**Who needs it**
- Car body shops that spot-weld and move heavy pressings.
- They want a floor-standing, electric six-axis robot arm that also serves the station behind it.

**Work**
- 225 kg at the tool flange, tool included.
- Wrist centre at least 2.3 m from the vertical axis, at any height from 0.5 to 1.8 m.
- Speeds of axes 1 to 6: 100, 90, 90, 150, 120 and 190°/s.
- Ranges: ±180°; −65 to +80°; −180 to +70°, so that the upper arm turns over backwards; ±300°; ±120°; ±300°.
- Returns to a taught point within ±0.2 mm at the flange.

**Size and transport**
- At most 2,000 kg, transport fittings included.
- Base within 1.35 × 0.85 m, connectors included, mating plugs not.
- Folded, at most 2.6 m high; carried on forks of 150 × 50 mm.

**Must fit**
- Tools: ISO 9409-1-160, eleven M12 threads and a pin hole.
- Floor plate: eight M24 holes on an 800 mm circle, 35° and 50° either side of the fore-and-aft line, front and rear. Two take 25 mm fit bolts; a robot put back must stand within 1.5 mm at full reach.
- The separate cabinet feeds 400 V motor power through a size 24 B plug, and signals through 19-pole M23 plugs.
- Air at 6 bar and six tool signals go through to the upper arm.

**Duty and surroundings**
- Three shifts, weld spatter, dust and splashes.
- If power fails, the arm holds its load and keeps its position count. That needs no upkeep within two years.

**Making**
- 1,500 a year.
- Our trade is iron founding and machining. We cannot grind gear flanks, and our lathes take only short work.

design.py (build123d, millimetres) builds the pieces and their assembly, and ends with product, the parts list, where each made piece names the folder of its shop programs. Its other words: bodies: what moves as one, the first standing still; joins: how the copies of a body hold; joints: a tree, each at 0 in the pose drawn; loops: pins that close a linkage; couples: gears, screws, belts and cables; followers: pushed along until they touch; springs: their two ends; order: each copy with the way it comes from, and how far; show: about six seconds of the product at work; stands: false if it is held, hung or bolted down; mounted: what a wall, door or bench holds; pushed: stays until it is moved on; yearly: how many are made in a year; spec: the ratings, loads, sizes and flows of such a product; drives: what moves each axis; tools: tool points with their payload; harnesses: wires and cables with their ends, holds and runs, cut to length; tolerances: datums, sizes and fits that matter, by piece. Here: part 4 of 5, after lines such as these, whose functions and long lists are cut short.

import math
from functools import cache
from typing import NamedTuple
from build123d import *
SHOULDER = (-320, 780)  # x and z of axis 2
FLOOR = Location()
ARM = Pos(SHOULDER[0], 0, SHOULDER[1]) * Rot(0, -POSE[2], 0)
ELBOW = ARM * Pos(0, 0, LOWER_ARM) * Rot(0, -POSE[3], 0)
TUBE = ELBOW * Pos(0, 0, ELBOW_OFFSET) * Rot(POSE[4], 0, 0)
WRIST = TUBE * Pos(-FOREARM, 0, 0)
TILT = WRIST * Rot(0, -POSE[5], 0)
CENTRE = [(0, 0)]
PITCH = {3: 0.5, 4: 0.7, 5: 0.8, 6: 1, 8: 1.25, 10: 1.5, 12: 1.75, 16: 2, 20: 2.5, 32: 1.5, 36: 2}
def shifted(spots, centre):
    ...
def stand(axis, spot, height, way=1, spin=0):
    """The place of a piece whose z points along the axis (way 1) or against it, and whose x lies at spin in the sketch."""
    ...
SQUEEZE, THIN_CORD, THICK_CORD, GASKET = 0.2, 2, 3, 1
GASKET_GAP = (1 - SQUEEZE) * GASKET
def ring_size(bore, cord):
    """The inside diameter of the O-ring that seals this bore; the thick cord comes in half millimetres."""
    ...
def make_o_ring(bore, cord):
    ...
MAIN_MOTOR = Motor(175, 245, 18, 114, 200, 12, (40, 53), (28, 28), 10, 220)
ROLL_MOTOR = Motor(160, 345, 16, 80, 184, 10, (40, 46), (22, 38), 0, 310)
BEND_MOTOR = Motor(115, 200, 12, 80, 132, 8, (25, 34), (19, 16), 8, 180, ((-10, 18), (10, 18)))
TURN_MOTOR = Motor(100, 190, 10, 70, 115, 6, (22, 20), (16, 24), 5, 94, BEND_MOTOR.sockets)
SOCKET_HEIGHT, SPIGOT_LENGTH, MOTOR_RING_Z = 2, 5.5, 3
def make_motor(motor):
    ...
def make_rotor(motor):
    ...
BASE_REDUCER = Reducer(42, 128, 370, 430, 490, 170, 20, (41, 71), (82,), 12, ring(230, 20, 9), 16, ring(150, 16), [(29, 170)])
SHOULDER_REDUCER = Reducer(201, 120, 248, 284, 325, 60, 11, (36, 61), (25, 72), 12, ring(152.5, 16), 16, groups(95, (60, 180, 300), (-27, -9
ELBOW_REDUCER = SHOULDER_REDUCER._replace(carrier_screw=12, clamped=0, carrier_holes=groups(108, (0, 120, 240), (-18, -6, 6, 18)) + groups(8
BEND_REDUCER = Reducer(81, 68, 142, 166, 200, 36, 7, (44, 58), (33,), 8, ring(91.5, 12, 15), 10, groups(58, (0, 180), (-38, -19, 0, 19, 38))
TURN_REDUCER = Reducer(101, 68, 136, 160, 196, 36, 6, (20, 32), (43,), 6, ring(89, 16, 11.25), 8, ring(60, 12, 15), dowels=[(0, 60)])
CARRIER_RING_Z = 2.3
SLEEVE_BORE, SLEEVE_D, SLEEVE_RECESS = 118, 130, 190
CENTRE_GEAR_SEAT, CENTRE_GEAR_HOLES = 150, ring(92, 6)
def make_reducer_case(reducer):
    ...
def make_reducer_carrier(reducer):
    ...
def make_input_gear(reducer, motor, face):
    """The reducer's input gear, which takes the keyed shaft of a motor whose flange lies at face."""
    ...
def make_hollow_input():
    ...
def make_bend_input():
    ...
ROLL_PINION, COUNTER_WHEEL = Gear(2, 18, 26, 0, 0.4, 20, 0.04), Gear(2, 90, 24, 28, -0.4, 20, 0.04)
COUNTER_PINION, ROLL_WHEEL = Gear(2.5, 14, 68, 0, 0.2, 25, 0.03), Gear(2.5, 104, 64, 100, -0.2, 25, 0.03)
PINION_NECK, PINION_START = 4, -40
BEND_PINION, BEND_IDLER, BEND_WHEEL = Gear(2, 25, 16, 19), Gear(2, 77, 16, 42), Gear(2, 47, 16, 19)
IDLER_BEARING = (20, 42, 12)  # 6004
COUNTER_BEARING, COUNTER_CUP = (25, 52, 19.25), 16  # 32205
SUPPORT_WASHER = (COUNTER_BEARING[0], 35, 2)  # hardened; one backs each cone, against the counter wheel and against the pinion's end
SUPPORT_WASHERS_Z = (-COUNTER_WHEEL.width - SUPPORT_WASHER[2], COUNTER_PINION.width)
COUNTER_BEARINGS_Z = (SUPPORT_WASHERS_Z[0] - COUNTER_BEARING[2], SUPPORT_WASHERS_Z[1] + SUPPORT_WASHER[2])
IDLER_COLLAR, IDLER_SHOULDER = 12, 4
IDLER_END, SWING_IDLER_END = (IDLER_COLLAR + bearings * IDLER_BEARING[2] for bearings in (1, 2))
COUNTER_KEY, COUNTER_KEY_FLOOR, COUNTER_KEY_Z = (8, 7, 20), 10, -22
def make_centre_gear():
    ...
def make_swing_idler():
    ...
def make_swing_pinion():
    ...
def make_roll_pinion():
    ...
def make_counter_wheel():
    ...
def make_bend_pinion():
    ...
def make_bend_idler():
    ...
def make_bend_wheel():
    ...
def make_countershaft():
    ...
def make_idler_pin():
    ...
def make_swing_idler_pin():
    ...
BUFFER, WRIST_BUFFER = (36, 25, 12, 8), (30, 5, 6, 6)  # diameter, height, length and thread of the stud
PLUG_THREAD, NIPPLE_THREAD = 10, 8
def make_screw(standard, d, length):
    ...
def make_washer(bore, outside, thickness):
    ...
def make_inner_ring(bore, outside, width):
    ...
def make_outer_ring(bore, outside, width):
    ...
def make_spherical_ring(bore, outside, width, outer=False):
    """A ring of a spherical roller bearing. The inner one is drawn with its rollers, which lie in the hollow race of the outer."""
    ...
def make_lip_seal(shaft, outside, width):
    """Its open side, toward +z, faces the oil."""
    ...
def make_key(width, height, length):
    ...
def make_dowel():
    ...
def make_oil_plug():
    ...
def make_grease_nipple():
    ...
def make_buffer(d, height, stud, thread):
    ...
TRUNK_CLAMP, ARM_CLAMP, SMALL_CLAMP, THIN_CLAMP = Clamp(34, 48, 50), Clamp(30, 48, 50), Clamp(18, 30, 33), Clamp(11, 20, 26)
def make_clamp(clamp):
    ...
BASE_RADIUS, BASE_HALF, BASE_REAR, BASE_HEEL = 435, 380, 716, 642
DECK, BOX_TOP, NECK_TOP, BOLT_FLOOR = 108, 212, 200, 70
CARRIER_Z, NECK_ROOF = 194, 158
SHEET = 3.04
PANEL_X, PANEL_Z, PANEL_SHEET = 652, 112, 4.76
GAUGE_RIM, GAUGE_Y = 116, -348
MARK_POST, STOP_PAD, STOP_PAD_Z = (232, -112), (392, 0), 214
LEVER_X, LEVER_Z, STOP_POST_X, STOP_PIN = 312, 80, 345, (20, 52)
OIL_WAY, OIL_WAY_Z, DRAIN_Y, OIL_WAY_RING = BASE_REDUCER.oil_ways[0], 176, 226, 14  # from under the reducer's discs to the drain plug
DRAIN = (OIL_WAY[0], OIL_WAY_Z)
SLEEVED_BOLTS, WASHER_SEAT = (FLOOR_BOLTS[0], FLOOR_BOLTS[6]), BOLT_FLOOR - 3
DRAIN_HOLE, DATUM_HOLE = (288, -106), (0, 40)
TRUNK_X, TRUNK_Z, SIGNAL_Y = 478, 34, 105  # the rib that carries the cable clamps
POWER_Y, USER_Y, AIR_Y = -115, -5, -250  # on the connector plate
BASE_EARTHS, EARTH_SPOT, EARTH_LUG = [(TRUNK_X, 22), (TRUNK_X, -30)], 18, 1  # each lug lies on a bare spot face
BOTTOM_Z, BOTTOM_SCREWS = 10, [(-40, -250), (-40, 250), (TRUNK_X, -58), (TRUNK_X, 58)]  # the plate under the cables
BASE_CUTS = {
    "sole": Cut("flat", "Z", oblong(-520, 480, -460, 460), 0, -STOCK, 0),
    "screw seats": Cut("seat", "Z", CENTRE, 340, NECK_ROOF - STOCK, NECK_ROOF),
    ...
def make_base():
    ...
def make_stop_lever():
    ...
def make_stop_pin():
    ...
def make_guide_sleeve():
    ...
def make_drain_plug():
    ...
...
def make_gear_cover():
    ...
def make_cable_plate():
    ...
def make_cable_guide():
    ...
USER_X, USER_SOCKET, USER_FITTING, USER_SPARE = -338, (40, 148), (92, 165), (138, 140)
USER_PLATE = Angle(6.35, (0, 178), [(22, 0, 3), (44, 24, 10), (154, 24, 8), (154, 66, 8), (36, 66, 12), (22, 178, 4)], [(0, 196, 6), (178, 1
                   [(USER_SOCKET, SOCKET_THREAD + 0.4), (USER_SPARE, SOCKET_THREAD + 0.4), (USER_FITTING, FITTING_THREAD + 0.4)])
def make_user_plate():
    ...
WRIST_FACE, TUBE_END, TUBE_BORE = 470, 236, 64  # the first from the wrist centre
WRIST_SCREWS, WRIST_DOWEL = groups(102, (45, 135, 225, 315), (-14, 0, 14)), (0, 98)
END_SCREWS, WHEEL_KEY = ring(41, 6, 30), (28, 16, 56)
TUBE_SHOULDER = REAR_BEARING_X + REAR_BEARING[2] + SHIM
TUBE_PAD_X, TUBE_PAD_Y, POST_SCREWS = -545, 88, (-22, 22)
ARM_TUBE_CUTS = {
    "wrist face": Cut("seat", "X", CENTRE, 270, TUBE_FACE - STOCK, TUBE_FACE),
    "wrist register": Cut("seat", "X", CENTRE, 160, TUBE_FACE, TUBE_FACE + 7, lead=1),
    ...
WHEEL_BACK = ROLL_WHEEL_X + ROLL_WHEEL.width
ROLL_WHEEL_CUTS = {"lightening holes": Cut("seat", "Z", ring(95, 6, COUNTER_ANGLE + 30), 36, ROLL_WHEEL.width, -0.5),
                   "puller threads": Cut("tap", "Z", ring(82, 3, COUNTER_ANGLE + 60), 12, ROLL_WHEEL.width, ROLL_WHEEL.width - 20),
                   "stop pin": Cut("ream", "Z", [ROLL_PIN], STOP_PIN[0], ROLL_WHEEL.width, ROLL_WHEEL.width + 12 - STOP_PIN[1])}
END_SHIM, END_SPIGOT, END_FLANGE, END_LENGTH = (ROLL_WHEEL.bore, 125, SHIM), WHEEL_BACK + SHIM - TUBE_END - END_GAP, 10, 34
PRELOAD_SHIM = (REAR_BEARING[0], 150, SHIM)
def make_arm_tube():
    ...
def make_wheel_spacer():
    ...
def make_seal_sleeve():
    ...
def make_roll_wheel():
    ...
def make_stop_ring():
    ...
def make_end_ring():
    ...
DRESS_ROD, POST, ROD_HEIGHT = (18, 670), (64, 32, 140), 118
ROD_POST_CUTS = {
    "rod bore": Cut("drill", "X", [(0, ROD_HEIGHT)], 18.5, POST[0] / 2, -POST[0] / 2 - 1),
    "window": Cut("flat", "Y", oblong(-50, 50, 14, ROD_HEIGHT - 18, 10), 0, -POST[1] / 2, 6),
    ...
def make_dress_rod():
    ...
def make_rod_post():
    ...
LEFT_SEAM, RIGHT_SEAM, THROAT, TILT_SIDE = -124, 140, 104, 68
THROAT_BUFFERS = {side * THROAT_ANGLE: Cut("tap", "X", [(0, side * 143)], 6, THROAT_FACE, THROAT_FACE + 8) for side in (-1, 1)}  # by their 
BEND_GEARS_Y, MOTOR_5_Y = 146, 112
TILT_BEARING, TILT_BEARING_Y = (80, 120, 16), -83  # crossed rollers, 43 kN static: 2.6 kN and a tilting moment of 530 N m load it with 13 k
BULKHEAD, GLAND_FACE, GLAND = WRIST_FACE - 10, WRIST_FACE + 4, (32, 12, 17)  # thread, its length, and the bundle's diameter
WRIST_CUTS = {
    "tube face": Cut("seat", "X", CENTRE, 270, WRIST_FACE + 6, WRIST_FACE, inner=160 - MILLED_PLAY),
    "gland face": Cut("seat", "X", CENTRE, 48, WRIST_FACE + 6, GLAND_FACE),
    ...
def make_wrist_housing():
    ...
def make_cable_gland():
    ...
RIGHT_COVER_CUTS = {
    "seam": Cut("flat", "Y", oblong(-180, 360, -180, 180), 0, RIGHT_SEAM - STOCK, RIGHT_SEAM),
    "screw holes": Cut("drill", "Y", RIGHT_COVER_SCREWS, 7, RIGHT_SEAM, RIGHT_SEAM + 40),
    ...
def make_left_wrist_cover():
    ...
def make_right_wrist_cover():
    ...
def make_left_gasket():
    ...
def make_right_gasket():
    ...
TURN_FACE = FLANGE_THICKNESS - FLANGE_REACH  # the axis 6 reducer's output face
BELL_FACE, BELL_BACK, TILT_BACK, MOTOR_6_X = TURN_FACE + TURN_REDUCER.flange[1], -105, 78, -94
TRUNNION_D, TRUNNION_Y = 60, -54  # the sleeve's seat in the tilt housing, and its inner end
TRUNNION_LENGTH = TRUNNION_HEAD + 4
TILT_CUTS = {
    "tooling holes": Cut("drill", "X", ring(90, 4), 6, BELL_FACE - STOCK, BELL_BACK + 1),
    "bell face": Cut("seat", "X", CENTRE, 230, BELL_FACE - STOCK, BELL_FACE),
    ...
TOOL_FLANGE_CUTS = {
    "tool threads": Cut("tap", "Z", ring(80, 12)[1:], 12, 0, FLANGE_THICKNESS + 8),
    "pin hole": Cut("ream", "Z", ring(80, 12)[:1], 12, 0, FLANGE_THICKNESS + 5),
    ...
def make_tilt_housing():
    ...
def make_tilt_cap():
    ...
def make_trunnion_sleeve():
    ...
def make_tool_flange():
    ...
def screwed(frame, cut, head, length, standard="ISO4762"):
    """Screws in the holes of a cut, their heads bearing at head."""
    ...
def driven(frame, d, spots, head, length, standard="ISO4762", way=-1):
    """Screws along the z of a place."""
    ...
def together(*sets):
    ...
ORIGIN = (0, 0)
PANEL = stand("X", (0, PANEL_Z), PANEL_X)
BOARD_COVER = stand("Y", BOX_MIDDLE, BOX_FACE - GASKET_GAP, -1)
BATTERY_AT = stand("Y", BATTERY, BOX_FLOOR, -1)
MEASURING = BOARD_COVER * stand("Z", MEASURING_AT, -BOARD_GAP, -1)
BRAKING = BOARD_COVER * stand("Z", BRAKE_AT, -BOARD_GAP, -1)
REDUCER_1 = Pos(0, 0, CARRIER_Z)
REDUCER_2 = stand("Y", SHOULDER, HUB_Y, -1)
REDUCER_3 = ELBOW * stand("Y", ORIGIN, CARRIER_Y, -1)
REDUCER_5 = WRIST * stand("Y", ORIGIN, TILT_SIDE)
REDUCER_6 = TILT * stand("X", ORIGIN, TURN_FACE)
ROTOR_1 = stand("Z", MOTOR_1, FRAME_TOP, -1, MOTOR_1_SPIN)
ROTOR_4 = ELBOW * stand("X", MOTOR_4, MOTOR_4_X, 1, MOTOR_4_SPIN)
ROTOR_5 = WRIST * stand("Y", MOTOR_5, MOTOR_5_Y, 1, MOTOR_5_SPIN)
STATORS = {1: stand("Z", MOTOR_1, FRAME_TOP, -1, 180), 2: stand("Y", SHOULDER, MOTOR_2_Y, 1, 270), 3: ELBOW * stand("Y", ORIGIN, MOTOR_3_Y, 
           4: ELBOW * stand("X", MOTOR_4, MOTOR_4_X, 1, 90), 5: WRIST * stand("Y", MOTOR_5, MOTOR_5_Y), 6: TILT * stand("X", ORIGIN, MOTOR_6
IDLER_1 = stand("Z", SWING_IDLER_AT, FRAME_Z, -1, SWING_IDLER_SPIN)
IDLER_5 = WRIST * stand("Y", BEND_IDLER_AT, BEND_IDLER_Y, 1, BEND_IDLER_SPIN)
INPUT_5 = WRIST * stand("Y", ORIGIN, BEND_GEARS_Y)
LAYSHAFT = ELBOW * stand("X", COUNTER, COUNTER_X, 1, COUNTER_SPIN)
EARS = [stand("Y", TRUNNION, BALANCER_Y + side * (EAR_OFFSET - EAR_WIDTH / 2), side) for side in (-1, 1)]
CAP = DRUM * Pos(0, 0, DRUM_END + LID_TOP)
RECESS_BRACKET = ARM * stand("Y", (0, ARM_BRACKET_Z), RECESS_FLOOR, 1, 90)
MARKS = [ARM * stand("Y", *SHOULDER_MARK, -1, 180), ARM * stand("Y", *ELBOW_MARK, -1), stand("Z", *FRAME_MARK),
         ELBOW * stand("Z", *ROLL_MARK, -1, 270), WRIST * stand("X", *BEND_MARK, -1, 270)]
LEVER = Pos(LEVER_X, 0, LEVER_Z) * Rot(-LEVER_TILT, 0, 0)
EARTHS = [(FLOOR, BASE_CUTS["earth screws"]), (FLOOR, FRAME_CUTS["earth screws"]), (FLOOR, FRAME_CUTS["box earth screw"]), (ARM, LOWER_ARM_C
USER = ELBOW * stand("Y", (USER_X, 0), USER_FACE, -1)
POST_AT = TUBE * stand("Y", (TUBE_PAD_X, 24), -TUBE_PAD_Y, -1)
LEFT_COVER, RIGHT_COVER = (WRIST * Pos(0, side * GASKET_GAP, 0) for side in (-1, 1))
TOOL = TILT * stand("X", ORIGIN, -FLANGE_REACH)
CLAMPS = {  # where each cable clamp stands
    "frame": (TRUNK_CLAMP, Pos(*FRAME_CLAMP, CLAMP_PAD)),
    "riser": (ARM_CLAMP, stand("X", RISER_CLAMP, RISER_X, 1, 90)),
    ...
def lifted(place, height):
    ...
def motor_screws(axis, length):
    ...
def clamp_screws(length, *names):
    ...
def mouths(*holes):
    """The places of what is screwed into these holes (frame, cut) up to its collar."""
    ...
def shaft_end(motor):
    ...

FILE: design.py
SHAFT_ENDS = [lifted(IDLER_1, SWING_IDLER_END), lifted(ROTOR_5, shaft_end(BEND_MOTOR)), lifted(IDLER_5, IDLER_END), lifted(INPUT_5, BEND_WHEEL.width)]
OIL_PLUGS = mouths((FLOOR, FRAME_CUTS["oil plug"]), (stand("Y", SHOULDER, RING_FACE, -1), SHOULDER_COVER_CUTS["oil plugs"]), (ELBOW, ELBOW_CUTS["oil plugs"]),
                   (ELBOW, GEAR_COVER_CUTS["oil plugs"]), (RIGHT_COVER, RIGHT_COVER_CUTS["oil plugs"]), (FLOOR, GEARBOX_CUTS["lobe plug"]))
GREASE_NIPPLES = mouths(*((ear, EAR_CUTS["grease nipple"]) for ear in EARS), (lifted(DRUM, DRUM_NOSE), GUIDE_RING_CUTS["grease nipple"]),
                        (lifted(DRUM, EYE_Z), ROD_EYE_CUTS["grease nipple"]), (ARM, LOWER_ARM_CUTS["grease nipple"]))
SCREWS = {
    "Base screw": driven(FLOOR, 16, BASE_REDUCER.carrier_holes, NECK_ROOF, 65, way=1),
    "Base cover screw": screwed(FLOOR, BASE_CUTS["hatch screws"], BOX_TOP + SHEET, 12, "ISO7380"),
    "Bottom plate screw": screwed(FLOOR, BASE_CUTS["bottom plate screws"], BOTTOM_Z - SHEET, 12, "ISO7380"),
    "Earth screw": together(*(screwed(frame, cut, cut.start - cut.way * EARTH_LUG, 12) for frame, cut in EARTHS)),
    "Connector plate screw": screwed(FLOOR, BASE_CUTS["panel screws"], PANEL_X + PANEL_SHEET, 12, "ISO7380"),
    "Socket screw": driven(PANEL * Pos(POWER_Y, 0), 4, POWER_HOLES, PANEL_SHEET + 4, 10),
    "Gauge lid screw": screwed(FLOOR, BASE_CUTS["gauge lid screws"], GAUGE_RIM + GAUGE_LID, 16, "ISO7380"),
    "Switch bracket screw": screwed(Pos(0, 0, GAUGE_RIM), GAUGE_LID_CUTS["bracket screws"], GAUGE_LID + SWITCH_BRACKET.thickness, 12, "ISO7380"),
    "Mark post screw": screwed(FLOOR, BASE_CUTS["mark post screw"], GAUGE_RIM + 8 + MARK_BRACKET.thickness, 20),
    "Stop pad screw": together(screwed(FLOOR, BASE_CUTS["pad screw"], STOP_PAD_Z + 4, 16, "ISO7380"), screwed(TUBE, ARM_TUBE_CUTS["pad screw"], TUBE_PAD_Y + 4, 16)),
    "Gearbox screw": screwed(FLOOR, GEARBOX_CUTS["case screws"], CARRIER_Z + BASE_REDUCER.flange[0], 50),
    "Through screw": screwed(FLOOR, FRAME_CUTS["through screws"], CARRIER_Z + BASE_REDUCER.flange[0], 160),
    "Lobe screw": screwed(FLOOR, FRAME_CUTS["lobe screws"], LOBE_SEAT, 65),
    "Centre gear screw": driven(FLOOR, 8, CENTRE_GEAR_HOLES, SWING_GEARS_Z + 17, 30),
    "Frame screw": screwed(FLOOR, GEARBOX_CUTS["frame screws"], FRAME_TOP - 5, 65),
    "Main motor screw": together(*(motor_screws(axis, 35) for axis in (1, 2, 3))),
    "Shoulder case screw": screwed(FLOOR, FRAME_CUTS["reducer screws"], HUB_Y - SHOULDER_REDUCER.flange[1], 45),
    "Hub screw": screwed(ARM, LOWER_ARM_CUTS["hub screws"], HUB_Y - SHOULDER_REDUCER.clamped, 130),
    "Shoulder cover screw": screwed(FLOOR, FRAME_CUTS["cover screws"], COVER_FLANGE, 30),
    "Blanking screw": screwed(stand("Y", SHOULDER, RING_FACE, -1), SHOULDER_COVER_CUTS["bracket threads"], 32, 8),
    "Support screw": screwed(FLOOR, FRAME_CUTS["support screws"], SUPPORT_FACE + 8, 20),
    "Board cover screw": screwed(FLOOR, FRAME_CUTS["box screws"], BOX_FACE - GASKET_GAP - SHEET, 12, "ISO7380"),
    "Post screw": driven(BOARD_COVER, 3, BOARD_POSTS, SHEET, 8, "ISO7380"),
    "Board screw": driven(BOARD_COVER, 3, BOARD_POSTS, -BOARD_GAP - BOARD, 6, "ISO7380", 1),
    "Battery screw": driven(BATTERY_AT, 4, BATTERY_SCREWS, 4, 12),
    "Zero mark screw": together(*(driven(place, 4, MARK_SCREWS, ZERO_MARK.thickness, 8) for place in MARKS)),
    "Cable plate screw": screwed(ELBOW, ELBOW_CUTS["cable plate screws"], TOP_BOSS_Y - CABLE_PLATE.thickness, 16, "ISO7380"),
    "Cable guard screw": screwed(FLOOR, FRAME_CUTS["guard screws"], FRAME_TOP - 2 + SHEET, 12, "ISO7380"),
    "Duct plate screw": screwed(FLOOR, FRAME_CUTS["duct screws"], WALL_TOP + SHEET, 12, "ISO7380"),
    "Long pocket bolt": screwed(FLOOR, FRAME_CUTS["left pocket bolts"], SHELF_EDGE - POCKET_PLATE, 220, "ISO4017"),
    "Left pocket bolt": screwed(FLOOR, FRAME_CUTS["shelf bolts"], SHELF_EDGE - POCKET_PLATE, 35, "ISO4017"),
    "Right pocket bolt": screwed(FLOOR, FRAME_CUTS["right pocket bolts"], RIGHT_BOSS + POCKET_PLATE, 35, "ISO4017"),
    "Ear screw": screwed(FLOOR, FRAME_CUTS["ear screws"], TRUNNION[0] + EAR_SEAT, 60),
    "Lid screw": screwed(DRUM, DRUM_CUTS["lid screws"], DRUM_END + LID_RIM - 6, 25),
    "End cap screw": driven(CAP, 6, CAP_SCREWS, 6, 16),
    "Guide ring screw": screwed(DRUM, DRUM_CUTS["guide ring screws"], DRUM_NOSE - GUIDE_FLANGE, 30),
    "Guide bar screw": driven(CAP, 12, CENTRE, CAP_HEIGHT - 13, 30),
    "Guide bush screw": driven(DRUM, 12, CENTRE, GUIDE_Z - 18, 35, way=1),
    "Pin screw": screwed(ARM, LOWER_ARM_CUTS["pin screw"], PIN_EAR[1] - 14, 110),
    "Head screw": driven(ARM * stand("Y", HEAD, CARRIER_Y, -1, 90), 12, ELBOW_REDUCER.carrier_holes, CARRIER_Y - RECESS_FLOOR, 45, way=1),
    "Arm bracket screw": screwed(ARM, LOWER_ARM_CUTS["bracket screws"], RECESS_FLOOR + ARM_BRACKET.thickness, 16),
    "Elbow case screw": screwed(ELBOW, ELBOW_CUTS["reducer screws"], CARRIER_Y - ELBOW_REDUCER.flange[0], 45),
    "Motor 4 screw": motor_screws(4, 30),
    "Gear cover screw": screwed(ELBOW, ELBOW_CUTS["cover screws"], CASE_SEAM + 34, 50),
    "Cable guide screw": screwed(ELBOW, GEAR_COVER_CUTS["guide screws"], CASE_REAR + 13.6, 25),
    "User plate screw": screwed(ELBOW, ELBOW_CUTS["user plate screws"], USER_FACE - USER_PLATE.thickness, 20),
    "End ring screw": screwed(TUBE, ARM_TUBE_CUTS["end screws"], WHEEL_BACK + SHIM + 24, 45),
    "Rod post screw": screwed(TUBE, ARM_TUBE_CUTS["post screws"], -TUBE_PAD_Y - 14, 25),
    "Rod screw": screwed(POST_AT, ROD_POST_CUTS["set screws"], ROD_HEIGHT + DRESS_ROD[0] / 2 + 15.75, 16, "ISO7380"),
    "Wrist screw": screwed(WRIST, WRIST_CUTS["tube screws"], WRIST_FACE + 22, 40),
    "Motor 5 screw": motor_screws(5, 25),
    "Bend case screw": screwed(WRIST, WRIST_CUTS["reducer screws"], TILT_SIDE + BEND_REDUCER.flange[1], 30),
    "Bend carrier screw": screwed(TILT, TILT_CUTS["carrier screws"], TILT_SIDE + BEND_REDUCER.clamped, 70),
    "Trunnion screw": screwed(TILT, TILT_CUTS["trunnion screws"], TRUNNION_Y - TRUNNION_LENGTH, 40),
    "Right cover screw": screwed(WRIST, WRIST_CUTS["right cover screws"], RIGHT_SEAM + GASKET_GAP + 20, 30),
    "Left cover screw": screwed(WRIST, WRIST_CUTS["left cover screws"], LEFT_SEAM - GASKET_GAP - 20, 30),
    "Motor 6 screw": motor_screws(6, 20),
    "Tilt cap screw": screwed(TILT, TILT_CUTS["cap screws"], TILT_BACK + 11, 20),
    "Turn case screw": screwed(TILT, TILT_CUTS["reducer screws"], TURN_FACE + TURN_REDUCER.flange[0], 25),
    "Flange screw": driven(TOOL, 8, TURN_REDUCER.carrier_holes, TOOL_FLANGE_CUTS["screw seats"].end, 25, way=1),
    "Pinion screw": driven(ROTOR_1, 10, CENTRE, shaft_end(MAIN_MOTOR) + 3, 20, "ISO7380"),
    "Shaft end screw": together(*(driven(SHAFT_ENDS[k], 8, CENTRE, 2, 16, "ISO7380") for k in (1, 3))),
    "Swing idler screw": driven(SHAFT_ENDS[0], 8, CENTRE, 2, 60),
    "Idler screw": driven(SHAFT_ENDS[2], 8, CENTRE, 2, 45, "ISO7380"),
    "Long clamp screw": clamp_screws(60, "base", "frame", "riser", "top"),
    "Bracket clamp screw": clamp_screws(55, "recess"),
    "Clamp screw": clamp_screws(40, "gear case"),
    "Short clamp screw": clamp_screws(30, "base signal", "frame signal", "wrist"),
}
O_RINGS = {  # the bore that each seals, its cord and its places
    "Main motor O-ring": (MAIN_MOTOR.spigot, THIN_CORD, [lifted(STATORS[axis], MOTOR_RING_Z) for axis in (1, 2, 3)]),
    "Arm motor O-ring": (ROLL_MOTOR.spigot, THIN_CORD, [lifted(STATORS[axis], MOTOR_RING_Z) for axis in (4, 5)]),
    "Turn motor O-ring": (TURN_MOTOR.spigot, THIN_CORD, [lifted(STATORS[6], MOTOR_RING_Z)]),
    "Sleeve O-ring": (SLEEVE_RECESS, THICK_CORD, [Pos(0, 0, (SLEEVE_STEP + CARRIER_Z) / 2)]),
    "Oil way O-ring": (OIL_WAY_RING, THIN_CORD, [Pos(*OIL_WAY, CARRIER_Z - (1 - SQUEEZE) * THIN_CORD / 2)]),
    "Base case O-ring": (BASE_REDUCER.body, THICK_CORD, [lifted(REDUCER_1, *BASE_REDUCER.grooves)]),
    "Arm case O-ring": (SHOULDER_REDUCER.body, THICK_CORD, [lifted(place, z) for place, z in zip((REDUCER_2, REDUCER_3), SHOULDER_REDUCER.grooves)]),
    "Bend case O-ring": (BEND_REDUCER.body, THICK_CORD, [lifted(REDUCER_5, *BEND_REDUCER.grooves)]),
    "Turn case O-ring": (TURN_REDUCER.body, THICK_CORD, [lifted(REDUCER_6, *TURN_REDUCER.grooves)]),
    "Hub O-ring": (SHOULDER_REDUCER.carrier, THIN_CORD, [lifted(REDUCER_2, CARRIER_RING_Z)]),
    "Tilt O-ring": (BEND_REDUCER.carrier, THIN_CORD, [lifted(REDUCER_5, CARRIER_RING_Z)]),
    "End O-ring": (ROLL_WHEEL.bore, THIN_CORD, [TUBE * stand("X", ORIGIN, TUBE_END + (1 - SQUEEZE) * THIN_CORD / 2)]),
}


def o_rings(name):
    *size, places = O_RINGS[name]
    return placed(make_o_ring(*size), places)


def screws(name):
    *size, places = SCREWS[name]
    return [place * make_screw(*size) for place in places]


def placed(piece, places):
    return [place * piece for place in places]


def clamps(size):
    return placed(make_clamp(size), [place for clamp, place in CLAMPS.values() if clamp == size])


if __name__ == "__main__":
    panel_face = lifted(PANEL, PANEL_SHEET)
    signal, user, air = (panel_face * Pos(y, 0) for y in (SIGNAL_Y, USER_Y, AIR_Y))
    arm_user, arm_spare, arm_air = (USER * stand("X", spot, USER_PLATE.thickness) for spot in (USER_SOCKET, USER_SPARE, USER_FITTING))
    socket_nuts = [lifted(signal, -5 - PANEL_SHEET), lifted(user, -5 - PANEL_SHEET), USER * stand("X", USER_SPARE, 0, -1)]
    main_motors = [STATORS[axis] for axis in (1, 2, 3)]
    idler_bearings = [lifted(place, IDLER_COLLAR) for place in (IDLER_1, IDLER_5)] + [lifted(IDLER_1, IDLER_END)]
    support_bearing = stand("Y", SHOULDER, SUPPORT_BEARING_Y)
    eye = lifted(DRUM, EYE_Z)
    eye_bearing = eye * stand("Y", ORIGIN, -EYE_BEARING[2] / 2)
    front_bearing, rear_bearing = (TUBE * stand("X", ORIGIN, x) for x in (FRONT_BEARING_X, REAR_BEARING_X))
    counter_bearings = [lifted(LAYSHAFT, z) for z in COUNTER_BEARINGS_Z]
    dowels = [*(ELBOW * stand("X", spot, CASE_SEAM - 12) for spot in CASE_DOWELS), Pos(*FRAME_DOWEL, FRAME_Z - 12), REDUCER_6 * Pos(*TURN_REDUCER.dowels[0], -12),
              WRIST * stand("X", WRIST_DOWEL, WRIST_FACE - 12)]
    board_face = BOARD_COVER * Pos(0, 0, -BOARD_GAP)
    assembly = Compound(children=[
        FLOOR * make_base(),  # Base-1
        Pos(0, 0, BOX_TOP) * make_base_cover(),  # Base cover-1
        Pos(0, 0, BOTTOM_Z - SHEET) * make_bottom_plate(),  # Bottom plate-1
        PANEL * make_connector_plate(),  # Connector plate-1
        panel_face * Pos(POWER_Y, 0) * make_power_socket(),  # Power socket-1
        *placed(make_round_socket(), [signal, user, arm_user, arm_spare]),  # Round socket
        *placed(make_lock_nut(SOCKET_THREAD), socket_nuts),  # Socket nut
        USER * stand("X", USER_SOCKET, 0, -1) * make_socket_hood(),  # Socket hood-1
        air * make_air_fitting(112),  # Air inlet-1
        arm_air * make_air_fitting(42),  # Air outlet-1
        *placed(make_lock_nut(FITTING_THREAD), [lifted(air, -5 - PANEL_SHEET), USER * stand("X", USER_FITTING, 0, -1)]),  # Fitting nut
        Pos(0, 0, GAUGE_RIM) * make_gauge_lid(),  # Gauge lid-1
        stand("Z", (0, SWITCH_BRACKET_Y), GAUGE_RIM + GAUGE_LID, 1, 90) * make_switch_bracket(),  # Switch bracket-1
        stand("Z", MARK_POST, GAUGE_RIM + 8, 1, 270) * make_mark_post(),  # Zero mark post-1
        *placed(make_stop_pad(), [Pos(*STOP_PAD, STOP_PAD_Z), TUBE * stand("Y", (TUBE_PAD_X, 0), TUBE_PAD_Y)]),  # Rubber pad
        FLOOR * make_cable_sleeve(),  # Cable sleeve-1
        FLOOR * make_sleeve_liner(),  # Sleeve liner-1
        LEVER * make_stop_lever(),  # Stop lever-1
        *placed(make_stop_pin(), [stand("X", (0, LEVER_Z), LEVER_X - 8), TUBE * stand("X", ROLL_PIN, ROLL_WHEEL_X + ROLL_WHEEL_CUTS["stop pin"].end)]),  # Stop pin
        *placed(make_guide_sleeve(), [Pos(*spot) for spot in SLEEVED_BOLTS]),  # Guide sleeve
        stand("Y", DRAIN, DRAIN_Y) * make_drain_plug(),  # Drain plug-1
        Pos(*DRAIN_HOLE, DECK + 14) * make_blanking_plug(),  # Blanking plug-1
        stand("Y", DATUM_HOLE, -BASE_HALF, -1) * make_datum_cap(),  # Datum cap-1
        REDUCER_1 * make_reducer_carrier(BASE_REDUCER),  # Base reducer carrier-1
        REDUCER_1 * make_reducer_case(BASE_REDUCER),  # Base reducer case-1
        REDUCER_1 * make_hollow_input(),  # Base reducer input-1
        Pos(0, 0, SWING_GEARS_Z) * make_centre_gear(),  # Centre gear-1
        FLOOR * make_gearbox_housing(),  # Gearbox housing-1
        FLOOR * make_frame(),  # Frame-1
        stand("Z", ORIGIN, FRAME_CUTS["seal seat"].end + SLEEVE_SEAL[2], -1) * make_lip_seal(*SLEEVE_SEAL),  # Sleeve seal-1
        IDLER_1 * make_swing_idler_pin(),  # Swing idler pin-1
        IDLER_5 * make_idler_pin(),  # Idler pin-1
        *placed(make_inner_ring(*IDLER_BEARING), idler_bearings),  # Idler bearing inner
        *placed(make_outer_ring(*IDLER_BEARING), idler_bearings),  # Idler bearing outer
        lifted(IDLER_1, IDLER_COLLAR - IDLER_SHOULDER) * make_swing_idler(),  # Swing idler-1
        lifted(ROTOR_1, MAIN_MOTOR.collar[1]) * make_swing_pinion(),  # Swing pinion-1
        lifted(ROTOR_1, shaft_end(MAIN_MOTOR)) * make_washer(11, 34, 3),  # Pinion washer-1
        *placed(make_washer(8.4, 24, 2), SHAFT_ENDS),  # End washer
        *placed(make_motor(MAIN_MOTOR), main_motors),  # Main motor stator
        *placed(make_rotor(MAIN_MOTOR), [ROTOR_1, *main_motors[1:]]),  # Main motor rotor
        *placed(make_reducer_case(SHOULDER_REDUCER), [REDUCER_2, REDUCER_3]),  # Arm reducer case
        ARM * stand("Y", ORIGIN, HUB_Y, -1) * make_reducer_carrier(SHOULDER_REDUCER),  # Shoulder reducer carrier-1
        *placed(make_input_gear(SHOULDER_REDUCER, MAIN_MOTOR, HUB_Y - MOTOR_2_Y), [REDUCER_2 * Rot(0, 0, 270), REDUCER_3 * Rot(0, 0, 180)]),  # Arm reducer input
        stand("Y", SHOULDER, RING_FACE, -1) * make_shoulder_cover(),  # Shoulder cover-1
        stand("Y", SHOULDER, SUPPORT_FACE) * make_support_shaft(),  # Support shaft-1
        support_bearing * make_spherical_ring(*SUPPORT_BEARING),  # Support bearing inner-1
        support_bearing * make_spherical_ring(*SUPPORT_BEARING, outer=True),  # Support bearing outer-1
        Pos(*DUCT, WALL_TOP) * make_duct_plate(),  # Duct plate-1
        stand("Z", GUARD_AT, FRAME_TOP - 2, 1, 90) * make_cable_guard(),  # Cable guard-1

        Pos(*DUCT, WALL_TOP) * make_grommet(*DUCT_GROMMET),  # Grommet-1
        stand("Y", BOX_INLET, BOX_FLOOR) * make_grommet(*BOX_GROMMET),  # Box grommet-1
        BATTERY_AT * make_battery(),  # Battery-1
        BOARD_COVER * make_board_cover(),  # Board cover-1
        stand("Y", BOX_MIDDLE, BOX_FACE, -1) * make_board_gasket(),  # Board gasket-1
        *placed(make_button_boot(), [BOARD_COVER * Pos(*spot) for spot in shifted(BUTTONS, BRAKE_AT)]),  # Button boot
        *placed(make_board_post(), [board_face * Pos(*spot) for spot in BOARD_POSTS]),  # Board post
        MEASURING * make_measuring_board(),  # Measuring board-1
        BRAKING * make_brake_board(),  # Brake board-1
        Pos(0, SHELF_EDGE - POCKET_PLATE - POCKET[0] / 2, POCKET_Z) * make_long_pocket(),  # Long pocket-1
        stand("Y", ORIGIN, SHELF_EDGE, -1) * make_long_pocket_plate(),  # Long pocket plate-1
        *placed(make_pocket_spacer(), [stand("Y", spot, SHELF_EDGE) for spot in POCKET_BOLTS]),  # Pocket spacer
        Pos(0, RIGHT_BOSS + POCKET_PLATE + POCKET[0] / 2, POCKET_Z) * make_short_pocket(),  # Short pocket-1
        stand("Y", ORIGIN, RIGHT_BOSS + POCKET_PLATE, -1) * make_short_pocket_plate(),  # Short pocket plate-1
        *placed(make_trunnion_ear(), EARS),  # Trunnion ear
        *placed(make_ear_bush(), EARS),  # Ear bush
        *placed(make_grease_nipple(), GREASE_NIPPLES),  # Grease nipple
        DRUM * make_balancer_drum(),  # Balancer drum-1
        lifted(DRUM, DRUM_END) * make_balancer_lid(),  # Balancer lid-1
        CAP * make_end_cap(),  # End cap-1
        lifted(DRUM, GUIDE_Z) * make_guide_bar(),  # Guide bar-1
        lifted(DRUM, GUIDE_Z - 30) * make_guide_bush(),  # Guide bush-1
        lifted(DRUM, DRUM_NOSE) * make_guide_ring(),  # Guide ring-1
        lifted(DRUM, DRUM_NOSE - GUIDE_FLANGE) * make_wiper(*WIPER),  # Wiper-1
        lifted(DRUM, SPRING_SEAT) * make_outer_spring(),  # Outer spring-1
        lifted(DRUM, SPRING_SEAT - SPRING_STEP) * make_inner_spring(),  # Inner spring-1
        lifted(DRUM, SPRING_SEAT - 2 * SPRING_STEP) * make_core_spring(),  # Core spring-1
        lifted(DRUM, PISTON_Z) * make_piston(),  # Piston-1
        lifted(eye, EYE_NECK) * make_piston_rod(),  # Piston rod-1
        eye * make_rod_eye(),  # Rod eye-1
        eye_bearing * make_inner_ring(*EYE_BEARING),  # Eye bearing inner-1
        eye_bearing * make_outer_ring(*EYE_BEARING),  # Eye bearing outer-1
        ARM * make_lower_arm(),  # Lower arm-1
        ARM * stand("Y", PIN_AT, 0) * make_balancer_pin(),  # Balancer pin-1
        *placed(make_buffer(*BUFFER), [ARM * stand("Z", spot, HUB_BUFFER_Z, -1) for spot in HUB_BUFFERS] + [ARM * Pos(*spot, HEAD_BUFFER_Z) for spot in HEAD_BUFFERS]),  # Buffer
        RECESS_BRACKET * make_arm_bracket(),  # Arm bracket-1
        ARM * stand("Y", HEAD, CARRIER_Y, -1, 90) * make_reducer_carrier(ELBOW_REDUCER),  # Elbow reducer carrier-1
        ELBOW * make_elbow_housing(),  # Elbow housing-1
        ELBOW * make_gear_cover(),  # Gear cover-1
        *placed(make_dowel(), dowels),  # Dowel
        ELBOW * stand("X", AXIS_4, CASE_REAR) * make_cable_guide(),  # Cable guide-1
        *placed(make_washer(6.4, 12, 1.6), [ELBOW * stand("X", spot, CASE_REAR + 12) for spot in shifted(GUIDE_SCREWS, AXIS_4)]),  # Guide washer
        USER * make_user_plate(),  # User plate-1
        ELBOW * stand("Y", ORIGIN, TOP_BOSS_Y, -1) * make_cable_plate(),  # Cable plate-1
        *placed(make_zero_mark(), MARKS),  # Zero mark
        STATORS[4] * make_motor(ROLL_MOTOR),  # Motor 4 stator-1
        ROTOR_4 * make_rotor(ROLL_MOTOR),  # Motor 4 rotor-1
        lifted(ROTOR_4, ROLL_MOTOR.collar[1] + PINION_NECK) * make_roll_pinion(),  # Roll pinion-1
        LAYSHAFT * make_countershaft(),  # Countershaft-1
        LAYSHAFT * Pos(COUNTER_KEY_FLOOR, 0, COUNTER_KEY_Z) * make_key(*COUNTER_KEY),  # Counter key-1
        lifted(LAYSHAFT, -COUNTER_WHEEL.width) * make_counter_wheel(),  # Counter wheel-1
        *placed(make_inner_ring(*COUNTER_BEARING), counter_bearings),  # Counter bearing inner
        *placed(make_outer_ring(*COUNTER_BEARING[:2], COUNTER_CUP), [ELBOW * stand("X", COUNTER, x) for x in (COUNTER_FRONT, COUNTER_FACES[1])]),  # Counter bearing outer
        ELBOW * stand("X", COUNTER, COUNTER_REAR - SHIM) * make_washer(42, 51.8, SHIM),  # Counter shim-1
        *placed(make_washer(SUPPORT_WASHER[0] + 0.1, *SUPPORT_WASHER[1:]), [lifted(LAYSHAFT, z) for z in SUPPORT_WASHERS_Z]),  # Support washer
        front_bearing * make_inner_ring(*FRONT_BEARING),  # Front bearing inner-1
        front_bearing * make_outer_ring(*FRONT_BEARING),  # Front bearing outer-1
        rear_bearing * make_inner_ring(*REAR_BEARING),  # Rear bearing inner-1
        rear_bearing * make_outer_ring(*REAR_BEARING[:2], REAR_CUP),  # Rear bearing outer-1
        lifted(rear_bearing, REAR_BEARING[2]) * make_washer(PRELOAD_SHIM[0] + 0.2, *PRELOAD_SHIM[1:]),  # Preload shim-1
        TUBE * stand("X", ORIGIN, NOSE_X + 0.5) * make_lip_seal(*FRONT_SEAL),  # Front seal-1
        TUBE * stand("X", ORIGIN, CASE_REAR - 2, -1) * make_lip_seal(*REAR_SEAL),  # Rear seal-1
        TUBE * make_arm_tube(),  # Arm tube-1
        TUBE * stand("X", ORIGIN, NOSE_X - 4) * make_seal_sleeve(),  # Seal sleeve-1
        TUBE * stand("X", ORIGIN, TUBE_SHOULDER) * make_wheel_spacer(),  # Wheel spacer-1
        TUBE * stand("X", (40, 0), ROLL_WHEEL_X) * make_key(*WHEEL_KEY),  # Wheel key-1
        TUBE * stand("X", ORIGIN, WHEEL_BACK) * make_washer(*END_SHIM),  # End shim-1
        TUBE * stand("X", ORIGIN, ROLL_WHEEL_X) * make_roll_wheel(),  # Roll wheel-1
        TUBE * stand("X", ORIGIN, WHEEL_BACK + SHIM) * make_end_ring(),  # End ring-1
        TUBE * stand("X", ORIGIN, WHEEL_BACK + 0.6, 1, COUNTER_ANGLE + 180) * make_stop_ring(),  # Stop ring-1
        POST_AT * make_rod_post(),  # Rod post-1
        POST_AT * stand("X", (0, ROD_HEIGHT - 0.25), POST[0] / 2 + 4, -1) * make_dress_rod(),  # Dress rod-1
        WRIST * make_wrist_housing(),  # Wrist housing-1
        WRIST * stand("X", ORIGIN, GLAND_FACE) * make_cable_gland(),  # Cable gland-1
        *placed(make_buffer(*WRIST_BUFFER), mouths(*((WRIST * Rot(0, angle, 0), cut) for angle, cut in THROAT_BUFFERS.items()))),  # Wrist buffer
        WRIST * stand("Y", ORIGIN, LEFT_SEAM, -1) * make_left_gasket(),  # Left gasket-1
        WRIST * stand("Y", ORIGIN, RIGHT_SEAM) * make_right_gasket(),  # Right gasket-1
        LEFT_COVER * make_left_wrist_cover(),  # Left wrist cover-1
        RIGHT_COVER * make_right_wrist_cover(),  # Right wrist cover-1
        STATORS[5] * make_motor(BEND_MOTOR),  # Motor 5 stator-1
        ROTOR_5 * make_rotor(BEND_MOTOR),  # Motor 5 rotor-1
        lifted(ROTOR_5, BEND_MOTOR.collar[1]) * make_bend_pinion(),  # Bend pinion-1
        lifted(IDLER_5, IDLER_COLLAR - IDLER_SHOULDER) * make_bend_idler(),  # Bend idler-1
        INPUT_5 * make_bend_wheel(),  # Bend wheel-1
        REDUCER_5 * make_reducer_case(BEND_REDUCER),  # Bend reducer case-1
        REDUCER_5 * make_bend_input(),  # Bend reducer input-1
        TILT * stand("Y", ORIGIN, TILT_SIDE) * make_reducer_carrier(BEND_REDUCER),  # Bend reducer carrier-1
        WRIST * stand("Y", ORIGIN, TILT_BEARING_Y, -1) * make_inner_ring(*TILT_BEARING),  # Tilt bearing inner-1
        WRIST * stand("Y", ORIGIN, TILT_BEARING_Y, -1) * make_outer_ring(*TILT_BEARING),  # Tilt bearing outer-1
        TILT * stand("Y", ORIGIN, TRUNNION_Y, -1) * make_trunnion_sleeve(),  # Trunnion sleeve-1
        TILT * make_tilt_housing(),  # Tilt housing-1
        TILT * make_tilt_cap(),  # Tilt cap-1
        STATORS[6] * make_motor(TURN_MOTOR),  # Motor 6 stator-1
        STATORS[6] * make_rotor(TURN_MOTOR),  # Motor 6 rotor-1
        REDUCER_6 * make_reducer_case(TURN_REDUCER),  # Turn reducer case-1
        REDUCER_6 * Rot(0, 0, 180) * make_input_gear(TURN_REDUCER, TURN_MOTOR, MOTOR_6_X - TURN_FACE),  # Turn reducer input-1
        REDUCER_6 * make_reducer_carrier(TURN_REDUCER),  # Turn reducer carrier-1
        TOOL * make_tool_flange(),  # Tool flange-1
        *placed(make_oil_plug(), OIL_PLUGS),  # Oil plug
        *o_rings("Main motor O-ring"),  # Main motor O-ring
        *o_rings("Arm motor O-ring"),  # Arm motor O-ring
        *o_rings("Turn motor O-ring"),  # Turn motor O-ring
        *o_rings("Sleeve O-ring"),  # Sleeve O-ring
        *o_rings("Oil way O-ring"),  # Oil way O-ring
        *o_rings("Base case O-ring"),  # Base case O-ring
        *o_rings("Arm case O-ring"),  # Arm case O-ring
        *o_rings("Bend case O-ring"),  # Bend case O-ring
        *o_rings("Turn case O-ring"),  # Turn case O-ring
        *o_rings("Hub O-ring"),  # Hub O-ring
        *o_rings("Tilt O-ring"),  # Tilt O-ring
        *o_rings("End O-ring"),  # End O-ring
        *clamps(TRUNK_CLAMP),  # Trunk clamp
        *clamps(ARM_CLAMP),  # Arm clamp
        *clamps(SMALL_CLAMP),  # Small clamp
        *clamps(THIN_CLAMP),  # Thin clamp
        *screws("Base screw"),  # Base screw
        *screws("Base cover screw"),  # Base cover screw
        *screws("Bottom plate screw"),  # Bottom plate screw
        *screws("Earth screw"),  # Earth screw
        *screws("Connector plate screw"),  # Connector plate screw
        *screws("Socket screw"),  # Socket screw
        *screws("Gauge lid screw"),  # Gauge lid screw
        *screws("Switch bracket screw"),  # Switch bracket screw
        *screws("Mark post screw"),  # Mark post screw
        *screws("Stop pad screw"),  # Stop pad screw
        *screws("Gearbox screw"),  # Gearbox screw
        *screws("Through screw"),  # Through screw
        *screws("Lobe screw"),  # Lobe screw
        *screws("Centre gear screw"),  # Centre gear screw
        *screws("Frame screw"),  # Frame screw
        *screws("Main motor screw"),  # Main motor screw
        *screws("Shoulder case screw"),  # Shoulder case screw
        *screws("Hub screw"),  # Hub screw
        *screws("Shoulder cover screw"),  # Shoulder cover screw
        *screws("Blanking screw"),  # Blanking screw
        *screws("Support screw"),  # Support screw
        *screws("Board cover screw"),  # Board cover screw
        *screws("Post screw"),  # Post screw
        *screws("Board screw"),  # Board screw
        *screws("Battery screw"),  # Battery screw
        *screws("Zero mark screw"),  # Zero mark screw
        *screws("Cable plate screw"),  # Cable plate screw
        *screws("Cable guard screw"),  # Cable guard screw
        *screws("Duct plate screw"),  # Duct plate screw
        *screws("Long pocket bolt"),  # Long pocket bolt
        *screws("Left pocket bolt"),  # Left pocket bolt
        *screws("Right pocket bolt"),  # Right pocket bolt
        *screws("Ear screw"),  # Ear screw
        *screws("Lid screw"),  # Lid screw
        *screws("End cap screw"),  # End cap screw
        *screws("Guide ring screw"),  # Guide ring screw
        *screws("Guide bar screw"),  # Guide bar screw
        *screws("Guide bush screw"),  # Guide bush screw
        *screws("Pin screw"),  # Pin screw
        *screws("Head screw"),  # Head screw
        *screws("Arm bracket screw"),  # Arm bracket screw
        *screws("Elbow case screw"),  # Elbow case screw
        *screws("Motor 4 screw"),  # Motor 4 screw
        *screws("Gear cover screw"),  # Gear cover screw
        *screws("Cable guide screw"),  # Cable guide screw
        *screws("User plate screw"),  # User plate screw
        *screws("End ring screw"),  # End ring screw
        *screws("Rod post screw"),  # Rod post screw
        *screws("Rod screw"),  # Rod screw
        *screws("Wrist screw"),  # Wrist screw
        *screws("Motor 5 screw"),  # Motor 5 screw
        *screws("Bend case screw"),  # Bend case screw
        *screws("Bend carrier screw"),  # Bend carrier screw
        *screws("Trunnion screw"),  # Trunnion screw
        *screws("Right cover screw"),  # Right cover screw
        *screws("Left cover screw"),  # Left cover screw
        *screws("Motor 6 screw"),  # Motor 6 screw
        *screws("Tilt cap screw"),  # Tilt cap screw
        *screws("Turn case screw"),  # Turn case screw
        *screws("Flange screw"),  # Flange screw
        *screws("Pinion screw"),  # Pinion screw
        *screws("Shaft end screw"),  # Shaft end screw
        *screws("Swing idler screw"),  # Swing idler screw
        *screws("Idler screw"),  # Idler screw
        *screws("Long clamp screw"),  # Long clamp screw
        *screws("Bracket clamp screw"),  # Bracket clamp screw
        *screws("Clamp screw"),  # Clamp screw
        *screws("Short clamp screw"),  # Short clamp screw
    ])


# ---------------------------------------------------------------- Pieces
ORANGE, BLACK, GREY = "#e8701c paint", "#2b2f33 paint", "#aab2b4 paint"
IRON, LIGHT_ALLOY, MILD, C45, CASE_STEEL = "ductile iron", "aluminium A356", "mild steel S235", "steel C45", "case-hardening steel 16MnCr5"
S355, ALLOY_STEEL = "structural steel S355", "alloy steel 42CrMo4"  # the second is bought quenched and tempered


def made(material, finish, *names, **more):
    return {name: {"folder": name.lower().replace(" ", "_"), "material": material, "finish": finish, **more} for name in names}


def threads(d, spots, start, end, pitch=None, male=False):
    return [{"male": male, "d": d, "pitch": pitch or PITCH[d], "from": [*spot, start], "to": [*spot, end]} for spot in spots]


def bought(name, grams, finish="steel", tapped=(), **more):
    return {"bought": name, "grams": grams, "finish": finish, **({"threads": tapped} if tapped else {}), **more}


def servo(piece, motor, rating, brake, kilograms):
    name = f"AC servo motor 400 V {rating} with resolver and holding brake {brake} Nm"
    return {f"{piece} stator": bought(name, 750 * kilograms, ORANGE),
            f"{piece} rotor": bought(name, 250 * kilograms, tapped=motor.end_screw and threads(motor.end_screw, CENTRE, shaft_end(motor), shaft_end(motor) - 22))}


def output_threads(reducer):
    return threads(reducer.carrier_screw, reducer.carrier_holes, 0, 2.2 * reducer.carrier_screw)


def bearing(piece, name, grams):
    return {f"{piece} inner": bought(name, 0.4 * grams), f"{piece} outer": bought(name, 0.6 * grams)}


# Their makers build motors and reducers to the robot's own flanges; the reducers are near the RV-500C, RV-500N, RV-125N and RV-80N, but not to those sizes
BASE_RV, ARM_RV = "hollow cycloidal reducer 4900 Nm, 42:1", "cycloidal reducer 5000 Nm, 201:1"
BEND_RV, TURN_RV = "cycloidal reducer 1250 Nm, 81:1", "cycloidal reducer 780 Nm, 101:1, packed with grease"
PAINTED_SCREWS = [f"{name} screw" for name in ("Shoulder cover", "Blanking", "Main motor", "Motor 4", "Ear", "Lid", "End cap", "Head", "Gear cover", "Wrist", "Turn case", "Mark post")]
PIECES = {
    **made(IRON, ORANGE, "Base", "Gearbox housing", "Frame", "Shoulder cover", "Trunnion ear", "Balancer drum", "Balancer lid", "Lower arm", "Elbow housing", "Arm tube",
           "Wrist housing", "Tilt housing"),
    **made(LIGHT_ALLOY, ORANGE, "Gear cover", "Left wrist cover", "Right wrist cover", "Tilt cap"),
    **made(CASE_STEEL, "steel", "Centre gear", "Swing idler", "Swing pinion", "Roll pinion", "Counter wheel", "Countershaft", "Bend pinion", "Bend idler", "Bend wheel"),
    **made(ALLOY_STEEL, "steel", "Roll wheel"),
    **made(C45, "steel", "Idler pin", "Swing idler pin", "Guide bar", "Wheel spacer", "End ring", "Trunnion sleeve", "Guide sleeve", "Seal sleeve"),
    **made(C45, "steel", "Tool flange"),
    **made(C45, ORANGE, "Support shaft", "End cap"),
    **made(ALLOY_STEEL, "steel", "Rod eye", threads=threads(36, CENTRE, *EYE_THREAD, male=True)),
    **made(S355, "chrome", "Piston rod", threads=threads(36, CENTRE, 0, ROD_CUTS["eye thread"].end)),
    **made(S355, "steel", "Piston", "Cable sleeve", "Stop ring"),
    # The springs see 660 MPa at full stroke and 720 when solid, where EN 13906-1 allows about 740. With Wahl's factor a full stroke swings them by 320 MPa, one to 50 degrees by 150.
    **made("spring steel", "blackened steel", *SPRINGS),
    **made("phosphor bronze", "bronze", "Ear bush", "Guide ring", "Guide bush"),
    **made(MILD, GREY, "Base cover", "Bottom plate", "Connector plate", "Switch bracket", "Arm bracket", "Duct plate"),
    **made(S355, GREY, "User plate", "Cable plate"),
    **made(MILD, ORANGE, "Board cover", "Zero mark post"),
    **made(MILD, BLACK, "Gauge lid", "Cable guard", "Long pocket plate", "Short pocket plate", "Pocket spacer"),
    **made(S355, BLACK, "Long pocket", "Short pocket"),
    **made("stainless steel 304", "stainless steel", "Zero mark"),
    **made("aluminium 6061-T6", "aluminium", "Rod post"),
    **made("acetal (POM)", "#d8d8cc plastic", "Cable guide", "Sleeve liner"),
    **made("FR4", "green", "Measuring board", "Brake board"),
    **made(ALLOY_STEEL, "steel", "Balancer pin", "Stop pin"),
    **made(S355, ORANGE, "Stop lever"),
    **made(ALLOY_STEEL, "chrome", "Dress rod"),
    **made("rubber NBR", "black rubber", "Board gasket", "Left gasket", "Right gasket"),
    # Each motor's torque is its lasting torque at standstill, and its speed the highest.
    **servo("Main motor", MAIN_MOTOR, "5 kW 30 Nm 3100 rpm 14 A", 60, 27),
    **servo("Motor 4", ROLL_MOTOR, "3.5 kW 36 Nm 1000 rpm 8 A", 72, 26),
    **servo("Motor 5", BEND_MOTOR, "3 kW 10 Nm 3100 rpm 8 A", 20, 11),
    **servo("Motor 6", TURN_MOTOR, "2.5 kW 8 Nm 3200 rpm 6 A", 16, 8),
    "Base reducer carrier": bought(BASE_RV, 64000, tapped=output_threads(BASE_REDUCER)),
    "Base reducer case": bought(BASE_RV, 42000, ORANGE),
    "Base reducer input": bought(BASE_RV, 9000, tapped=threads(8, CENTRE_GEAR_HOLES, CENTRE_GEAR_SEAT, CENTRE_GEAR_SEAT - 18)),
    "Arm reducer case": bought(ARM_RV, 17000),
    "Arm reducer input": bought(ARM_RV, 2000),
    "Shoulder reducer carrier": bought(ARM_RV, 34000),
    "Elbow reducer carrier": bought(ARM_RV, 34000, tapped=output_threads(ELBOW_REDUCER)),
    "Bend reducer case": bought(BEND_RV, 4000),
    "Bend reducer input": bought(BEND_RV, 600, tapped=threads(8, CENTRE, BEND_GEARS_Y - TILT_SIDE + BEND_WHEEL.width, BEND_GEARS_Y - TILT_SIDE + BEND_WHEEL.width - 22)),
    "Bend reducer carrier": bought(BEND_RV, 7000),
    "Turn reducer case": bought(TURN_RV, 3500, ORANGE),
    "Turn reducer input": bought(TURN_RV, 400),
    "Turn reducer carrier": bought(TURN_RV, 6000, "blackened steel", output_threads(TURN_REDUCER)),
    **bearing("Idler bearing", "BEARING 6004", 70),
    **bearing("Support bearing", "sealed spherical roller bearing BS2-2210-2RS", 700),
    **bearing("Eye bearing", "sealed spherical roller bearing BS2-2308-2RS", 1150),
    **bearing("Counter bearing", "tapered roller bearing 32205", 190),
    **bearing("Front bearing", "tapered roller bearing 32928", 2550),
    **bearing("Rear bearing", "tapered roller bearing 32924", 1800),
    **bearing("Tilt bearing", "sealed crossed roller bearing CRBH 8016 UU", 740),
    **{piece: bought("shaft seal DIN 3760 {} x {} x {}".format(*size), size[1], "black rubber", material="rubber NBR")
       for piece, size in (("Sleeve seal", SLEEVE_SEAL), ("Front seal", FRONT_SEAL), ("Rear seal", REAR_SEAL))},
    "Wiper": bought("metal-cased rod wiper {} x {} x {}".format(*WIPER), 20, "black rubber", material="rubber NBR"),
    "Power socket": bought("heavy-duty bulkhead socket 24 B: six modules of 4 poles, 830 V 40 A, 1.5 to 6 mm2, in a frame with leading PE", 450, GREY),
    "Round socket": bought("M23 panel socket, 19 poles", 60, "nickel", threads(SOCKET_THREAD, CENTRE, 0, -SOCKET_TAIL, 1.5, True)),
    "Socket nut": bought("lock nut M25x1.5", 12, "nickel", threads(SOCKET_THREAD, CENTRE, 0, 5, 1.5)),
    "Socket hood": bought("connector hood M25 with cable gland", 160, "#7d8890 paint", threads(SOCKET_THREAD, CENTRE, 0, SOCKET_TAIL, 1.5)),
    "Air inlet": bought("bulkhead air fitting M16x1.5 with long spigot", 160, "blackened steel", threads(FITTING_THREAD, CENTRE, 0, -FITTING_TAIL, 1.5, True)),
    "Air outlet": bought("bulkhead air fitting M16x1.5", 80, "brass", threads(FITTING_THREAD, CENTRE, 0, -FITTING_TAIL, 1.5, True)),
    "Fitting nut": bought("lock nut M16x1.5", 8, "brass", threads(FITTING_THREAD, CENTRE, 0, 5, 1.5)),
    "Oil plug": bought("magnetic oil plug M12 with sealing ring", 16, ORANGE, threads(12, CENTRE, 0, -PLUG_THREAD, male=True)),
    "Drain plug": bought("headless magnetic screw plug M12, coated with sealant", 7, "zinc steel", threads(12, CENTRE, 0, -PLUG_THREAD, male=True)),
    "Blanking plug": bought("blanking plug for a hole of 28", 4, "grey plastic", material="PA6"),
    **{piece: bought(f"rubber buffer {d} x {height} with M{thread} stud", grams, "black rubber", threads(thread, CENTRE, 0, -stud, male=True), material="rubber")
       for piece, (d, height, stud, thread), grams in (("Buffer", BUFFER, 45), ("Wrist buffer", WRIST_BUFFER, 12))},
    "Rubber pad": bought("rubber pad 58 x 58 x 10 with steel insert", 50, "black rubber"),
    "Grommet": bought("rubber grommet for a hole of 20", 4, "black rubber", material="rubber"),
    "Box grommet": bought("split rubber grommet for a hole of 44", 35, "black rubber", material="rubber"),
    "Button boot": bought("rubber boot for a push button, for a hole of 10", 0.5, "black rubber", material="rubber"),
    "Grease nipple": bought("grease nipple DIN 71412 A M8", 5, "zinc steel", threads(8, CENTRE, 0, -NIPPLE_THREAD, male=True)),
    "Counter shim": bought("shim ring DIN 988 42 x 52 x 1", 6),
    "End shim": bought("shim ring DIN 988 {} x {} x {}".format(*END_SHIM), 35),
    "Preload shim": bought("shim ring DIN 988 {} x {} x {}".format(*PRELOAD_SHIM), 50),
    "Support washer": bought("hardened support washer DIN 988 SS {} x {} x {}".format(*SUPPORT_WASHER), 7),
    "Cable gland": bought("split cable gland M32x1.5, IP68, with sealing ring and an insert for six cables", 90, "nickel", threads(GLAND[0], CENTRE, 0, -GLAND[1], male=True)),
    "Datum cap": bought("protective plug for a hole of 14", 2, "black plastic", material="PA6"),
    "Battery": bought("primary battery pack 7.2 V 17 Ah, two Li-SOCl2 cells, with protection diode, fuse and lead", 220, "black plastic"),
    "Board post": bought("hexagon spacer M3 x 10", 2, "brass", threads(3, CENTRE, 0, BOARD_GAP)),
    "Pinion washer": bought("washer ISO 7094 M10", 19),
    "End washer": bought("washer ISO 7093 M8", 6),
    "Counter key": bought("parallel key DIN 6885 {} x {} x {}".format(*COUNTER_KEY), 9),
    "Wheel key": bought("parallel key DIN 6885 {} x {} x {}".format(*WHEEL_KEY), 175),
    "Dowel": {"bought": "ISO2338 8x24"},
    "Guide washer": {"bought": "ISO7089 M6"},
    **{piece: bought(f"two-piece cable clamp, bore {clamp.bore}", clamp.height, "black plastic", material="PA6")
       for piece, clamp in (("Trunk clamp", TRUNK_CLAMP), ("Arm clamp", ARM_CLAMP), ("Small clamp", SMALL_CLAMP), ("Thin clamp", THIN_CLAMP))},
    **{name: {"bought": f"ORING {ring_size(bore, cord):g}x{cord}", "material": "rubber NBR"} for name, (bore, cord, _) in O_RINGS.items()},
    # Thread lock also seals the threads that open into oil. The pockets' bolts come out before use, and the earth screws must conduct.
    # Cap screws are of class 12.9.
    **{name: {"bought": f"{standard} M{d}x{length}" + " with thread lock" * (standard != "ISO4017" and name != "Earth screw"), **({"finish": ORANGE} if name in PAINTED_SCREWS else {})}
       for name, (standard, d, length, _) in SCREWS.items()},
}

# ---------------------------------------------------------------- Bodies and order of assembly
BODIES = {"base": []}


def where(frame, x=0, y=0, z=0):
    return [round(v, 4) for v in (frame * Pos(x, y, z)).position]


def way(frame, x=0, y=0, z=0):
    return [round(v, 6) for v in (frame * Pos(x, y, z)).position - frame.position]


def copies(name):
    """ "Pin-2" is one copy, "Pin-2..4" three, and a screw's name all of its copies."""
    if name in SCREWS:
        name = f"{name}-1..{len(SCREWS[name][3])}"
    piece, _, numbers = name.rpartition("-")
    first, _, last = numbers.partition("..")
    return [f"{piece}-{k}" for k in range(int(first), int(last or first) + 1)]


def put(direction, travel, **bodies):
    """One step of the order. Each keyword is a body, with the copies that the step adds to it."""
    step = {"put": [], **({"from": direction, "travel": travel} if travel else {"path": direction} if direction else {})}
    for body, names in bodies.items():
        added = [copy for name in names.split(", ") for copy in copies(name)]
        BODIES.setdefault(body.replace("_", " "), []).extend(added)
        step["put"] += added
    return step


def begin(**bodies):
    return put(None, 0, **bodies)


def aside(name, direction, travel, *steps):
    """A group that is built on the bench, and the step that fits it."""
    return {"group": name, "steps": list(steps)}, {"put": [f"@{name}"], "from": direction, "travel": travel}


UP, DOWN, REAR, FRONT, RIGHT, LEFT = [0, 0, 1], [0, 0, -1], [1, 0, 0], [-1, 0, 0], [0, 1, 0], [0, -1, 0]
DRUM_BACK, DRUM_FORE, ARM_UP, ARM_DOWN = way(DRUM, z=1), way(DRUM, z=-1), way(ARM, z=1), way(ARM, z=-1)
TUBE_BACK, TUBE_FORE, WRIST_RIGHT, WRIST_LEFT = way(TUBE, 1), way(TUBE, -1), way(TUBE, y=1), way(TUBE, y=-1)
TOOL_BACK, TOOL_FORE = way(TILT, 1), way(TILT, -1)
SWING_ORDER = [
    begin(base="Base-1"),
    put(way(LEVER, z=1), 140, stop_lever="Stop lever-1"),
    put([[64, 0, 0], [0, 0, -120]], 0, base="Stop pin-1"),
    put(LEFT, 15, base="Datum cap-1"),
    put(UP, 220, base="Cable sleeve-1, Zero mark post-1, Arm clamp-4, Thin clamp-1, Guide sleeve-1..2, Blanking plug-1"),
    put(UP, 250, base="Sleeve O-ring-1, Oil way O-ring-1, Earth screw-1..2, Mark post screw, Long clamp screw-1..2, Short clamp screw-1..2"),
    put(UP, 30, base="Rubber pad-1, Gauge lid-1"),
    put(UP, 30, base="Stop pad screw-1, Switch bracket-1, Gauge lid screw"),
    put(UP, 30, base="Switch bracket screw"),
    put(RIGHT, 20, base="Drain plug-1"),
    *aside("swing gearbox", UP, 260,
           begin(frame="Gearbox housing-1"),
           *aside("base reducer", DOWN, 180,
                  begin(frame="Base reducer case-1", base="Base reducer carrier-1", swing_input="Base reducer input-1"), put(UP, 60, frame="Base case O-ring-1")),
           put(DOWN, 110, frame="Gearbox screw, Oil plug-11"),
           put(UP, 60, swing_input="Centre gear-1", frame="Dowel-3"),
           put(UP, 60, swing_input="Centre gear screw"),
           *aside("frame", UP, 130,
                  begin(frame="Frame-1"),
                  put(DOWN, 30, frame="Swing idler pin-1"),
                  *aside("swing idler", DOWN, 40, begin(swing_idler="Swing idler-1"),
                         *(put(DOWN, 40, frame=f"Idler bearing inner-{k}", swing_idler=f"Idler bearing outer-{k}") for k in (1, 3))),
                  put(DOWN, 30, frame="End washer-1"),
                  put(DOWN, 70, frame="Swing idler screw")),
           put(UP, 720, frame="Frame screw"),
           put(DOWN, 220, frame="Through screw, Lobe screw")),
    put(DOWN, 240, base="Base screw"),
    put(DOWN, 20, base="Bottom plate-1"),
    put(DOWN, 30, base="Bottom plate screw"),
    put(UP, 30, frame="Sleeve seal-1, Oil plug-1"),
    put(UP, 720, base="Sleeve liner-1", frame="Trunk clamp-1, Thin clamp-2, Cable guard-1"),
    put(UP, 700, frame="Long clamp screw-3..4, Short clamp screw-3..4, Cable guard screw, Earth screw-3..4"),
    put(REAR, 700, frame="Arm clamp-1"),
    put(REAR, 700, frame="Long clamp screw-5..6"),
    *aside("motor 1", UP, 110,
           begin(frame="Main motor stator-1", rotor_1="Main motor rotor-1"), put(DOWN, 90, frame="Main motor O-ring-1"),
           put(DOWN, 40, rotor_1="Swing pinion-1"), put(DOWN, 20, rotor_1="Pinion washer-1"), put(DOWN, 30, rotor_1="Pinion screw")),
]
